Subject: Boot scraper mat for house doors

Hello,

We sell door and garden goods, and our customers keep asking for something better than a coir mat for muddy boots. We want a boot scraper mat with brushes that cleans the sole and the sides of a shoe while the user stays standing, hands free. Please plan for 30,000 a year at a works cost of no more than 9 euros.

Shoes are 90 to 125 mm wide. The foot needs at least 150 mm of free stroke. Stones up to 15 mm must drop through, and people will lift the mat to sweep. It ships assembled in a carton measuring 400 x 300 x 65 mm inside, and may weigh 1.6 kg at most.

It lives by the door, often wet, on tile or stone that it must not scratch or slide on. A heavy user can put 1,000 N on one heel, wet or dry; we proof-test dry mats at 1,500 N in the same way. A careless boot kicks sideways with 400 N. Mats get picked up by a corner and knocked against the step, and must stay square. A clump of bristles must resist a 20 N tug, even after a winter outside.

A brush works used to wooden backs will make it. Its filling heads need a flat, open face, and every change of hole size costs setting time. It has no plastics moulding.

Regards,
Purchasing, door and garden

The designer's answer:

**Who holds the mat still?**

The user brushes one foot and stands on the other, and that decides the layout. With a single brushed channel the standing foot is on the floor, and a mat of about 1.56 kg has only some 15 N of weight to grip with. The first stroke would push it away. So I make two equal bays side by side. One foot pins the mat, the other strokes, and then they change over. Both bays are open at the front and back, so nothing limits the 150 mm stroke.

The bay floors carry upright tufts and the walls carry level ones. Three walls 19 mm thick and two bays of 151.5 mm make 360 mm, inside the 400 mm carton. Level tufts 20.5 mm long leave 110.5 mm between their tips. A 125 mm boot bends both sides by about 7 mm. A 90 mm shoe touches only one side at a time and has to be pressed over to each in turn. I chose that, because tips close enough for the narrow shoe would crowd the wide boot.

**The floor of the bays**

A solid base board is the simplest, but it holds the dirt. At 360 x 260 x 18 mm it also has 0.52 litres more wood than slats, about 0.37 kg, which takes the mat to 1.9 kg. Slats running front to back would need bearers across beneath them. Another 18 mm layer makes 76 mm, and the carton has 65. So the slats run across, and the three rails that form the walls lie on them and tie them together. The tuft rows then lie across the stroke as well.

Five slats 36 mm wide over a depth of 260 mm stand at 56 mm pitch with 20 mm gaps, and a 15 mm stone drops through. Six would leave 8.8 mm. Four would leave 38.7 mm, enough for a narrow heel to sink into.

The works knows wood, so the frame is wood. Teak would last longer in the rain, but there are about 1.6 litres of finished wood in a mat and teak costs several times as much as beech. At 9 euros it has to be beech, stained and lacquered. Beech is also hard and holds staples well. Bare, it soon rots outdoors, so the slats and rails are pressure-impregnated after drilling, when the preservative can reach the walls of the holes.

A heel can land on one slat alone. The rubber under the slats supports them 166 mm apart, and I ignore any help from the far bay, since a loose mat can lift there. The moment is 1,000 N x 166 mm / 4 = 41.5 Nm. The weakest section cuts through three tuft holes. In a 15 mm slat I is about 7,600 mm4 there and the top edge is 8.5 mm from the neutral axis, which gives 46 MPa, and 70 MPa at 1,500 N. Dry beech bears about 110 MPa, soaked beech perhaps 60, and beech varies too much to stand a person on that margin. So the slats are 18 mm thick: 41,500 Nmm x 10.1 mm / 13,200 mm4 = 32 MPa, and 48 MPa at 1,500 N.

**Room for the staples**

Each tuft is a bundle of polypropylene filament, folded and driven into a blind hole under a stainless staple. Nylon springs back well but takes up water and softens. The slats get 0.5 mm filament for the tread, and the rails get softer 0.35 mm. Every tuft hole is 5 mm across, so the filling head keeps one setting for diameter and one staple. Thirty 0.5 mm filaments, folded, make 60 strands or 11.8 mm2, which is 76% of the 15.6 mm2 beside the staple's crown: tight, but it can be driven.

The staple legs go 4 mm into the wood under the hole. In a slat, 8 mm of hole and 4 mm of leg leave 6 mm of the 18. A 12 mm slat would have points at its underside. The centre rail is tufted on both faces, so its holes are 7 mm deep and leave a 5 mm web. With 8 mm holes the web would be 3 mm, and the legs would come out in the opposite hole. The staples stand at 45 degrees to the grain, against splitting. Seen through the web, opposed staples therefore cross, and their legs pass by more than 1 mm.

Each slat has two fields of 27 tufts, in three rows of nine. Each tufted rail face has 52, in three rows. That is 478 in all.

**Keeping the grid square**

The screws come from below, so none shows: 3.5 x 40 mm countersunk, stainless, with 22 mm in the rail, where a 35 mm screw would have only 17 mm. With one screw at a crossing, only friction stops the grid from folding into a diamond when it is knocked on a step. So each inner slat has two screws at each rail, 14 mm apart. At an estimated 850 N of shear a screw, nine pairs hold 9 x 14 mm x 850 N = 107 Nm. The end slats have one screw a rail, set 7 mm toward the middle of the mat and 22 mm from the rail's end. A second would stand 8 mm from that end and could split it.

These screws share the rails with the tufts. I give the two lower tuft rows a pitch of 14 mm, a quarter of the slat pitch, so every screw falls midway between holes with at least 2.75 mm of wood beside its thread. The pilots are 23 mm deep and stop 2 mm below the top row, which can keep its own 13.2 mm pitch.

A kick bears at about the top tuft row, 27.5 mm above the slats, and tips the rail about its far lower edge. In the outer rails I move the screws 1.5 mm toward the bay. That puts them 11 mm from the tipping edge and 11 mm from the slats' end grain. The pull is 400 x 27.5 / 11 = 1,000 N, or 125 N on each of eight screws. The centre rail has a 9.5 mm lever and sees 145 N a screw. A kick on an outer rail from outside the mat has only 8 mm, and gives about 170 N.

**The floor side**

Separate rubber feet would leave screw heads bare above the tiles. I use three EPDM strips, 256 mm long, that cover the heads. Each has two round 5 mm ribs joined by a 1.5 mm web. Wide-crown stainless staples go through the web astride the screw heads, one at each slat. The web is at the top of the ribs, so the crowns stand 2.8 mm off the floor.

**Making and building**

Slats are cut from planed strip with eased edges, then drilled from above for tufts and from below for screws. Rails are sawn, rounded at their upper ends on the router and drilled. The outer rail is symmetrical end to end, so one piece serves left and right. The drilled wood is sent out to be pressure-impregnated, then dried, stained and lacquered. The rubber is extruded and cut to length. Filament, staples and screws are bought.

The filling head needs an open face, so each piece of wood is filled before the frame exists. The rails then go upside down into a jig, the slats are laid on them tufts down, and the 24 screws are driven. The strips are laid over the screw heads and stapled.

**Against the brief**

- Carton: met, 360 x 260 x 58 mm.
- Mass: about 1.56 kg before any preservative or lacquer, close enough to 1.6 kg that a treated mat must be weighed.
- Shoe width: met from 110.5 to 125 mm. A narrower shoe needs a pass at each side, and the buyer must still be asked whether that will do; if not, the level tufts must be longer.
- Stroke: met, with no stop at either end.
- Stones: met, 20 mm gaps.
- Heel: met dry, at 32 MPa and 48 MPa in the proof test. Soaked, 32 against about 60 MPa is a margin of nearly two, still to be tested because beech varies.
- Kick: to be tested. Shared by a rail's eight screws it is 125 to 170 N each, but a kick at a rail's end loads the end screw far more, perhaps 400 to 550 N against an estimated 850 N in wet beech. The outer screws are also nearer the slats' ends than I would like, because the rails are flush with them. Unless the test shows that those ends don't split, the slats must run on past the rails, which adds mass.
- Staying square: to be tested; wet wood will hold less than the 107 Nm.
- Bristle tug: to be tested. I estimate 60 N dry and 30 N after weathering.
- Scratching: no metal within 2.8 mm of the floor unloaded. The ribs may squash by up to 1.7 mm under a heavy step, so to be tested.
- Sliding: to be tested on wet tile.
- Life in the wet: not met until a trial outdoors shows it. The drilled slats and rails are pressure-impregnated before they are stained, at some extra cost, because bare beech soon rots outdoors. Blind holes still hold water, so the mat will last longest under a porch, and the life of the treated wood is still to be tested.
- Cost: not costed. Beech, one tuft hole diameter, one tuft staple and a shared outer rail serve it. The 18 mm slats and the impregnation add to it, so the 9 euros must be checked with both.
- Volume: not shown. 30,000 mats a year take 14.3 million tufts, which the works must set against the pace of its filling heads.

design.py (build123d, millimetres) builds the pieces and their assembly, and ends with product, the parts list, where each made piece names the folder of its shop programs. Its other words: bodies: what moves as one, the first standing still; order: each copy with the way it comes from, and how far; carries: the load of its use; yearly: how many are made in a year; spec: the ratings, loads, sizes and flows of such a product.

FILE: design.py
"""Boot scraper mat: five tufted slats under three tufted rails, on three rubber strips."""
from build123d import *


def spaced(count, pitch, middle=0):
    return [middle + (i - (count - 1) / 2) * pitch for i in range(count)]


WIDTH, DEPTH = 360, 260
EDGE_R = 1  # eased edges of the wood

SLATS, SLAT_W, SLAT_T = 5, 36, 18
SLAT_PITCH = (DEPTH - SLAT_W) / (SLATS - 1)

RAIL_L, RAIL_H, RAIL_T, RAIL_END_R = 254, 35, 19, 15
RAIL_PITCH = (WIDTH - RAIL_T) / 2

STRIP_L = 256  # one length under all slats
STRIP_PITCH = 166
RIB_D, RIB_PITCH, WEB_T = 5, 10, 1.5

TUFT_D = 5
SOLE_COLUMNS, SOLE_PITCH, SOLE_ROW_PITCH = 9, 12.5, 11
TOP_COLUMNS, TOP_PITCH, SIDE_ROW_PITCH, SIDE_MIDDLE = 18, 13.2, 8.5, 19
LOW_COLUMNS, LOW_PITCH = 17, SLAT_PITCH / 4  # a rail's two lower rows keep step with the slats, so that the screws pass between their holes
ROWS = 3
SOLE_DEPTH, SIDE_DEPTH = 8, 7  # tuft holes in the slats and in the rails
BLACK_SOLE = dict(length=22, along=9.5, across=7.5, tip=1.1)  # free length, spread along and across the row, a strand's tip
CREAM_SOLE = dict(length=24, along=12, across=14.5, tip=1.7)
SIDE = dict(length=20.5, along=12.6, across=8, tip=1.3)
STRANDS = {0.35: 7, 1.05: 6, 1.75: 3}  # each half of the bundle: a row's distance from the middle, and its strands
STRAND_PITCH, STRAND_ROOT = 0.68, 0.6
FOLD_H = 2.8  # 30 filaments of 0.5, or 60 of 0.35, fill under 80% of the room below and beside the staple's crown

STAPLE_WIRE, STAPLE_SPAN = 0.9, 3.6
STAPLE_BITE = 4  # of its legs in the wood under the hole
STAPLE_SKEW = 45  # to the grain, against splitting; so the legs of opposed staples pass crosswise in the centre rail
SCREW_D, SCREW_L, SCREW_POINT, SCREW_HEAD = 3.5, 40, 4.2, 7  # countersunk wood screw
CLEAR_D, SINK_D, PILOT_D, PILOT_DEPTH = 3.8, 7.4, 2.5, 23  # its seat
SUNK = (SINK_D - SCREW_HEAD) / 2
SCREW_PAIR = spaced(2, LOW_PITCH)  # two screws at each crossing of an inner slat keep the grid square
SCREW_SINGLE = SCREW_PAIR[:1]  # an end slat has only the inner one, 6 d from the rail's end
SCREW_INSET = 1.5  # an outer rail's screws stand toward the bay, away from the slats' end grain
CROWN_L, CROWN_W, CROWN_T, LEG_L = 26, 1.25, 1, 14  # wide-crown staple along the strip's web, astride the screws' heads
WEB_SQUEEZE = 0.3  # set by the stapler's depth stop

ON_FLOOR = (Align.CENTER, Align.CENTER, Align.MIN)

SLAT_Y, RAIL_X, STRIP_X = spaced(SLATS, SLAT_PITCH), spaced(3, RAIL_PITCH), spaced(3, STRIP_PITCH)
BAY_X = spaced(2, RAIL_PITCH)
SOLE_X, SOLE_Y = spaced(SOLE_COLUMNS, SOLE_PITCH), spaced(ROWS, SOLE_ROW_PITCH)
TOP_X, LOW_X, SIDE_Y = spaced(TOP_COLUMNS, TOP_PITCH), spaced(LOW_COLUMNS, LOW_PITCH), spaced(ROWS, SIDE_ROW_PITCH, SIDE_MIDDLE)
SIDE_ROWS = list(zip((LOW_X, LOW_X, TOP_X), SIDE_Y))
SCREW_X = spaced(len(RAIL_X), RAIL_PITCH - SCREW_INSET)
SCREW_Y = sorted([y + offset for y in SLAT_Y[1:-1] for offset in SCREW_PAIR]
                 + [side * (SLAT_Y[-1] + offset) for side in (-1, 1) for offset in SCREW_SINGLE])

# A slat's field is cream inside a black border; a rail's is black under a cream top row, between cream ends.
SOLE_HOLES = [(bay + x, y) for bay in BAY_X for x in SOLE_X for y in SOLE_Y]
SOLE_CREAM = [(bay + x, SOLE_Y[1]) for bay in BAY_X for x in SOLE_X[1:-1]]
SOLE_BLACK = [hole for hole in SOLE_HOLES if hole not in SOLE_CREAM]
SIDE_HOLES = [(x, y) for xs, y in SIDE_ROWS for x in xs]
SIDE_BLACK = [(x, y) for x in LOW_X[1:-1] for y in SIDE_Y[:-1]]
SIDE_CREAM = [hole for hole in SIDE_HOLES if hole not in SIDE_BLACK]

UPSIDE_DOWN, SKEW = Rot(0, 180, 0), Rot(0, 0, STAPLE_SKEW)
RAIL_FACES = [Pos(0, 0, RAIL_T / 2), Pos(0, 0, -RAIL_T / 2) * UPSIDE_DOWN]


def slat(screws):
    with BuildPart() as bar:
        Box(WIDTH, SLAT_W, SLAT_T, align=ON_FLOOR)
        fillet(bar.edges().filter_by(Axis.X), EDGE_R)
        with Locations(Plane.XY.offset(SLAT_T)), Locations(*SOLE_HOLES):
            Hole(TUFT_D / 2, SOLE_DEPTH)
        with Locations(UPSIDE_DOWN), Locations(*[(x, y) for x in SCREW_X for y in screws]):
            CounterSinkHole(CLEAR_D / 2, SINK_D / 2, counter_sink_angle=90)
    return bar.part


def make_slat():
    return slat(SCREW_PAIR)


def make_end_slat():
    return slat(SCREW_SINGLE)


def rail(tufted, inset):
    """Lies on its side: x is its length, y its height."""
    with BuildPart() as bar:
        with BuildSketch() as outline:
            Rectangle(RAIL_L, RAIL_H, align=(Align.CENTER, Align.MIN))
            fillet(outline.vertices().group_by(Axis.Y)[-1], RAIL_END_R)
        extrude(amount=RAIL_T / 2, both=True)
        fillet(bar.edges().filter_by(Plane.XY).filter_by(lambda edge: edge.center().Y > EDGE_R), EDGE_R)
        with Locations(*tufted), Locations(*SIDE_HOLES):
            Hole(TUFT_D / 2, SIDE_DEPTH)
        with Locations(Plane.XZ), Locations(*[(x, inset) for x in SCREW_Y]):
            Hole(PILOT_D / 2, PILOT_DEPTH)
    return bar.part


def make_outer_rail():
    return rail(RAIL_FACES[:1], SCREW_INSET)


def make_centre_rail():
    return rail(RAIL_FACES, 0)


def make_rubber_strip():
    """Two round ribs under a web; the web's back lies on the slats."""
    with BuildPart() as strip:
        with BuildSketch(Plane.XZ):
            with Locations((0, RIB_D / 2)), GridLocations(RIB_PITCH, 0, 2, 1):
                Circle(RIB_D / 2)
            with Locations((0, RIB_D - WEB_T / 2)):
                Rectangle(RIB_PITCH, WEB_T)
        extrude(amount=STRIP_L / 2, both=True)
    return strip.part


def tuft(depth, length, along, across, tip):
    """A bundle of filaments doubled round its staple, whose halves close over the crown; the hole's mouth is at z = 0."""
    roots = [(x, side * y) for side in (-1, 1) for y, count in STRANDS.items() for x in spaced(count, STRAND_PITCH)]
    fan_x = (along - tip) / 2 / max(x for x, y in roots)
    fan_y = (across - tip) / 2 / max(y for x, y in roots)
    bow = Pos(0, 0, -depth) * SKEW * make_tuft_staple()
    with BuildPart() as bundle:
        with BuildSketch():
            Circle(TUFT_D / 2)
        extrude(amount=-depth)
        add(bow, mode=Mode.SUBTRACT)
        for x, y in roots:
            with BuildSketch(), Locations((x, y)):
                RegularPolygon(STRAND_ROOT / 2, 6)
            with BuildSketch(Plane.XY.offset(length)), Locations((x * fan_x, y * fan_y)):
                RegularPolygon(tip / 2, 6)
            loft(ruled=True)
    return bundle.part


def make_black_sole_tuft():
    return tuft(SOLE_DEPTH, **BLACK_SOLE)


def make_cream_sole_tuft():
    return tuft(SOLE_DEPTH, **CREAM_SOLE)


def make_side_tuft():
    return tuft(SIDE_DEPTH, **SIDE)


def staple(span, thick, wide, over, under):
    """Its crown lies along x, so far over z = 0; its legs go so far under."""
    with BuildPart() as bow:
        with BuildSketch(Plane.XZ), Locations((0, -under)):
            Rectangle(span + thick, under + over + thick, align=(Align.CENTER, Align.MIN))
            Rectangle(span - thick, under + over, align=(Align.CENTER, Align.MIN), mode=Mode.SUBTRACT)
        extrude(amount=wide / 2, both=True)
    return bow.part


def make_tuft_staple():
    """The hole's bottom is at z = 0."""
    return staple(STAPLE_SPAN, STAPLE_WIRE, STAPLE_WIRE, FOLD_H, STAPLE_BITE)


def make_strip_staple():
    """The crown bears at z = 0."""
    return staple(CROWN_L - CROWN_T, CROWN_T, CROWN_W, 0, LEG_L - CROWN_T)


def make_frame_screw():
    with BuildPart() as screw:
        with BuildSketch(Plane.XZ):
            Polygon((0, 0), (0, -SCREW_L), (SCREW_D / 2, SCREW_POINT - SCREW_L),
                    (SCREW_D / 2, (SCREW_D - SCREW_HEAD) / 2), (SCREW_HEAD / 2, 0), align=None)
        revolve()
    return screw.part


if __name__ == "__main__":
    inner_slat, end_slat, outer_rail, centre_rail = make_slat(), make_end_slat(), make_outer_rail(), make_centre_rail()
    black_tuft, cream_tuft, side_tuft = make_black_sole_tuft(), make_cream_sole_tuft(), make_side_tuft()
    tuft_staple, frame_screw, strip, strip_staple = make_tuft_staple(), make_frame_screw(), make_rubber_strip(), make_strip_staple()

    front, *inner, back = [Pos(0, y, RIB_D) for y in SLAT_Y]
    front *= Rot(0, 0, 180)
    left, centre, right = [Plane((x, 0, RIB_D + SLAT_T), (0, way, 0), (way, 0, 0)).location for x, way in zip(RAIL_X, (1, 1, -1))]
    floors = [place * Pos(0, 0, SLAT_T) for place in (front, *inner, back)]
    walls = [left * RAIL_FACES[0], right * RAIL_FACES[0], centre * RAIL_FACES[0], centre * RAIL_FACES[1]]

    assembly = Compound(children=[
        *[place * inner_slat for place in inner],  # Slat
        *[place * end_slat for place in (front, back)],  # End slat
        left * outer_rail,  # Outer rail-1
        right * outer_rail,  # Outer rail-2
        centre * centre_rail,  # Centre rail-1
        *[face * Pos(x, y) * black_tuft for face in floors for x, y in SOLE_BLACK],  # Black sole tuft
        *[face * Pos(x, y) * cream_tuft for face in floors for x, y in SOLE_CREAM],  # Cream sole tuft
        *[face * Pos(x, y) * side_tuft for face in walls for x, y in SIDE_BLACK],  # Black side tuft
        *[face * Pos(x, y) * side_tuft for face in walls for x, y in SIDE_CREAM],  # Cream side tuft
        *[face * Pos(x, y, -SOLE_DEPTH) * SKEW * tuft_staple for face in floors for x, y in SOLE_BLACK + SOLE_CREAM],  # Sole staple
        *[face * Pos(x, y, -SIDE_DEPTH) * SKEW * tuft_staple for face in walls for x, y in SIDE_BLACK + SIDE_CREAM],  # Side staple
        *[Pos(x, y, RIB_D + SUNK) * UPSIDE_DOWN * frame_screw for x in SCREW_X for y in SCREW_Y],  # Frame screw
        *[Pos(x, 0, 0) * strip for x in STRIP_X],  # Rubber strip
        *[Pos(x, y, RIB_D - WEB_T + WEB_SQUEEZE) * UPSIDE_DOWN * Rot(0, 0, 90) * strip_staple for x in STRIP_X for y in SLAT_Y],  # Strip staple
    ])


def copies(piece, count, batch=0):
    return [f"{piece}-{batch * count + i + 1}" for i in range(count)]


def fill(kind, k, black, cream):
    """The tufts of the k-th face of its kind, and their staples."""
    tufts = copies(f"Black {kind} tuft", len(black), k) + copies(f"Cream {kind} tuft", len(cream), k)
    return tufts, copies(f"{kind.title()} staple", len(tufts), k)


RAIL_COPIES = ["Outer rail-1", "Centre rail-1", "Outer rail-2"]
SLAT_COPIES = ["End slat-1", *copies("Slat", SLATS - 2), "End slat-2"]
WALLS = [("Outer rail-1", 1), ("Outer rail-2", -1), ("Centre rail-1", 1), ("Centre rail-1", -1)]
# Each tufted face: its piece of wood, the way it faces, its tufts and its staples.
BRUSHES = [*[(wood, [0, 0, 1], *fill("sole", k, SOLE_BLACK, SOLE_CREAM)) for k, wood in enumerate(SLAT_COPIES)],
           *[(wood, [way, 0, 0], *fill("side", k, SIDE_BLACK, SIDE_CREAM)) for k, (wood, way) in enumerate(WALLS)]]


def filled(piece):
    """A piece of wood gets its tufts before the frame is built."""
    steps = [{"put": [piece]}]
    for wood, way, tufts, staples in BRUSHES:
        if wood == piece:  # the filling head folds each bundle round its staple, and drives both into the hole with one stroke
            steps += [{"group": f"folded {bundle}", "steps": [{"put": [bundle]}, {"put": [bow], "from": way, "travel": 40}]}
                      for bundle, bow in zip(tufts, staples)]
            steps += [{"put": [f"@folded {bundle}" for bundle in tufts], "from": way, "travel": 15}]
    return {"group": f"filled {piece}", "steps": steps}


WOOD = {"material": "beech", "finish": "#5c2b2c mahogany"}  # pressure-impregnated, stained mahogany and lacquered
STAINLESS = {"material": "stainless steel 304", "finish": "stainless steel"}
BLACK, CREAM = "#161618 plastic", "#f3ebb8 plastic"
# Filament is bought in cut hanks and staple wire on the coil; the filling machine picks, folds, forms and trims them
SOLE_FILL = {"bought": "cut bundle of PP brush filament 0.5, UV-stabilised", "material": "PP", "flexible": True}
SIDE_FILL = {"bought": "cut bundle of PP brush filament 0.35, UV-stabilised", "material": "PP", "flexible": True}
BRUSH_STAPLE = {"bought": f"brush staple, wire {STAPLE_WIRE} from the coil", **STAINLESS}

product = {
    "name": "Boot scraper mat",
    "yearly": 30000,
    "pieces": {
        "Slat": {"folder": "slat", **WOOD},
        "End slat": {"folder": "end_slat", **WOOD},
        "Outer rail": {"folder": "outer_rail", **WOOD},
        "Centre rail": {"folder": "centre_rail", **WOOD},
        "Rubber strip": {"folder": "rubber_strip", "material": "rubber EPDM", "finish": "black rubber"},
        "Black sole tuft": {**SOLE_FILL, "finish": BLACK},
        "Cream sole tuft": {**SOLE_FILL, "finish": CREAM},
        "Black side tuft": {**SIDE_FILL, "finish": BLACK},
        "Cream side tuft": {**SIDE_FILL, "finish": CREAM},
        "Sole staple": BRUSH_STAPLE,
        "Side staple": BRUSH_STAPLE,
        "Frame screw": {"bought": f"WOOD {SCREW_D}x{SCREW_L}", **STAINLESS},
        "Strip staple": {"bought": f"wide-crown staple {CROWN_L}x{LEG_L}, wire {CROWN_W}x{CROWN_T}", **STAINLESS},
    },
    "bodies": {"mat": []},  # only the filaments move, by bending
    # A tuft is held by the staple over its fold and a strip by the staples over its web; all staples are nailed into the wood.
    "order": [
        *[filled(piece) for piece in RAIL_COPIES + SLAT_COPIES],
        # The frame is built upside down, in a jig that spaces the wood and centres the stapler on each slat
        {"put": [f"@filled {piece}" for piece in RAIL_COPIES]},
        {"put": [f"@filled {piece}" for piece in SLAT_COPIES], "from": [0, 0, -1], "travel": 40},
        {"put": copies("Frame screw", len(SCREW_X) * len(SCREW_Y)), "from": [0, 0, -1], "travel": 45},
        {"put": copies("Rubber strip", len(STRIP_X)), "from": [0, 0, -1], "travel": 20},
        {"put": copies("Strip staple", len(STRIP_X) * SLATS), "from": [0, 0, -1], "travel": 20},
    ],
    "carries": [{"on": SLAT_COPIES, "newtons": 1500}],  # the load comes through the tufts, and may all stand in one bay
    "spec": {
        "size": [WIDTH, DEPTH, RIB_D + SLAT_T + RAIL_H], "grams": 1560, "use": "outdoor, wet",
        "loads": [  # an adult's heel on one slat, and a boot's kick against a rail
            {"on": "Slat-2", "newtons": 1000, "way": [0, 0, -1], "at": [BAY_X[0], 0, RIB_D + SLAT_T]},
            {"on": "Outer rail-1", "newtons": 400, "way": [-1, 0, 0], "at": [RAIL_X[0] + RAIL_T / 2, 0, RIB_D + SLAT_T + SIDE_Y[-1]]}],
    },
}
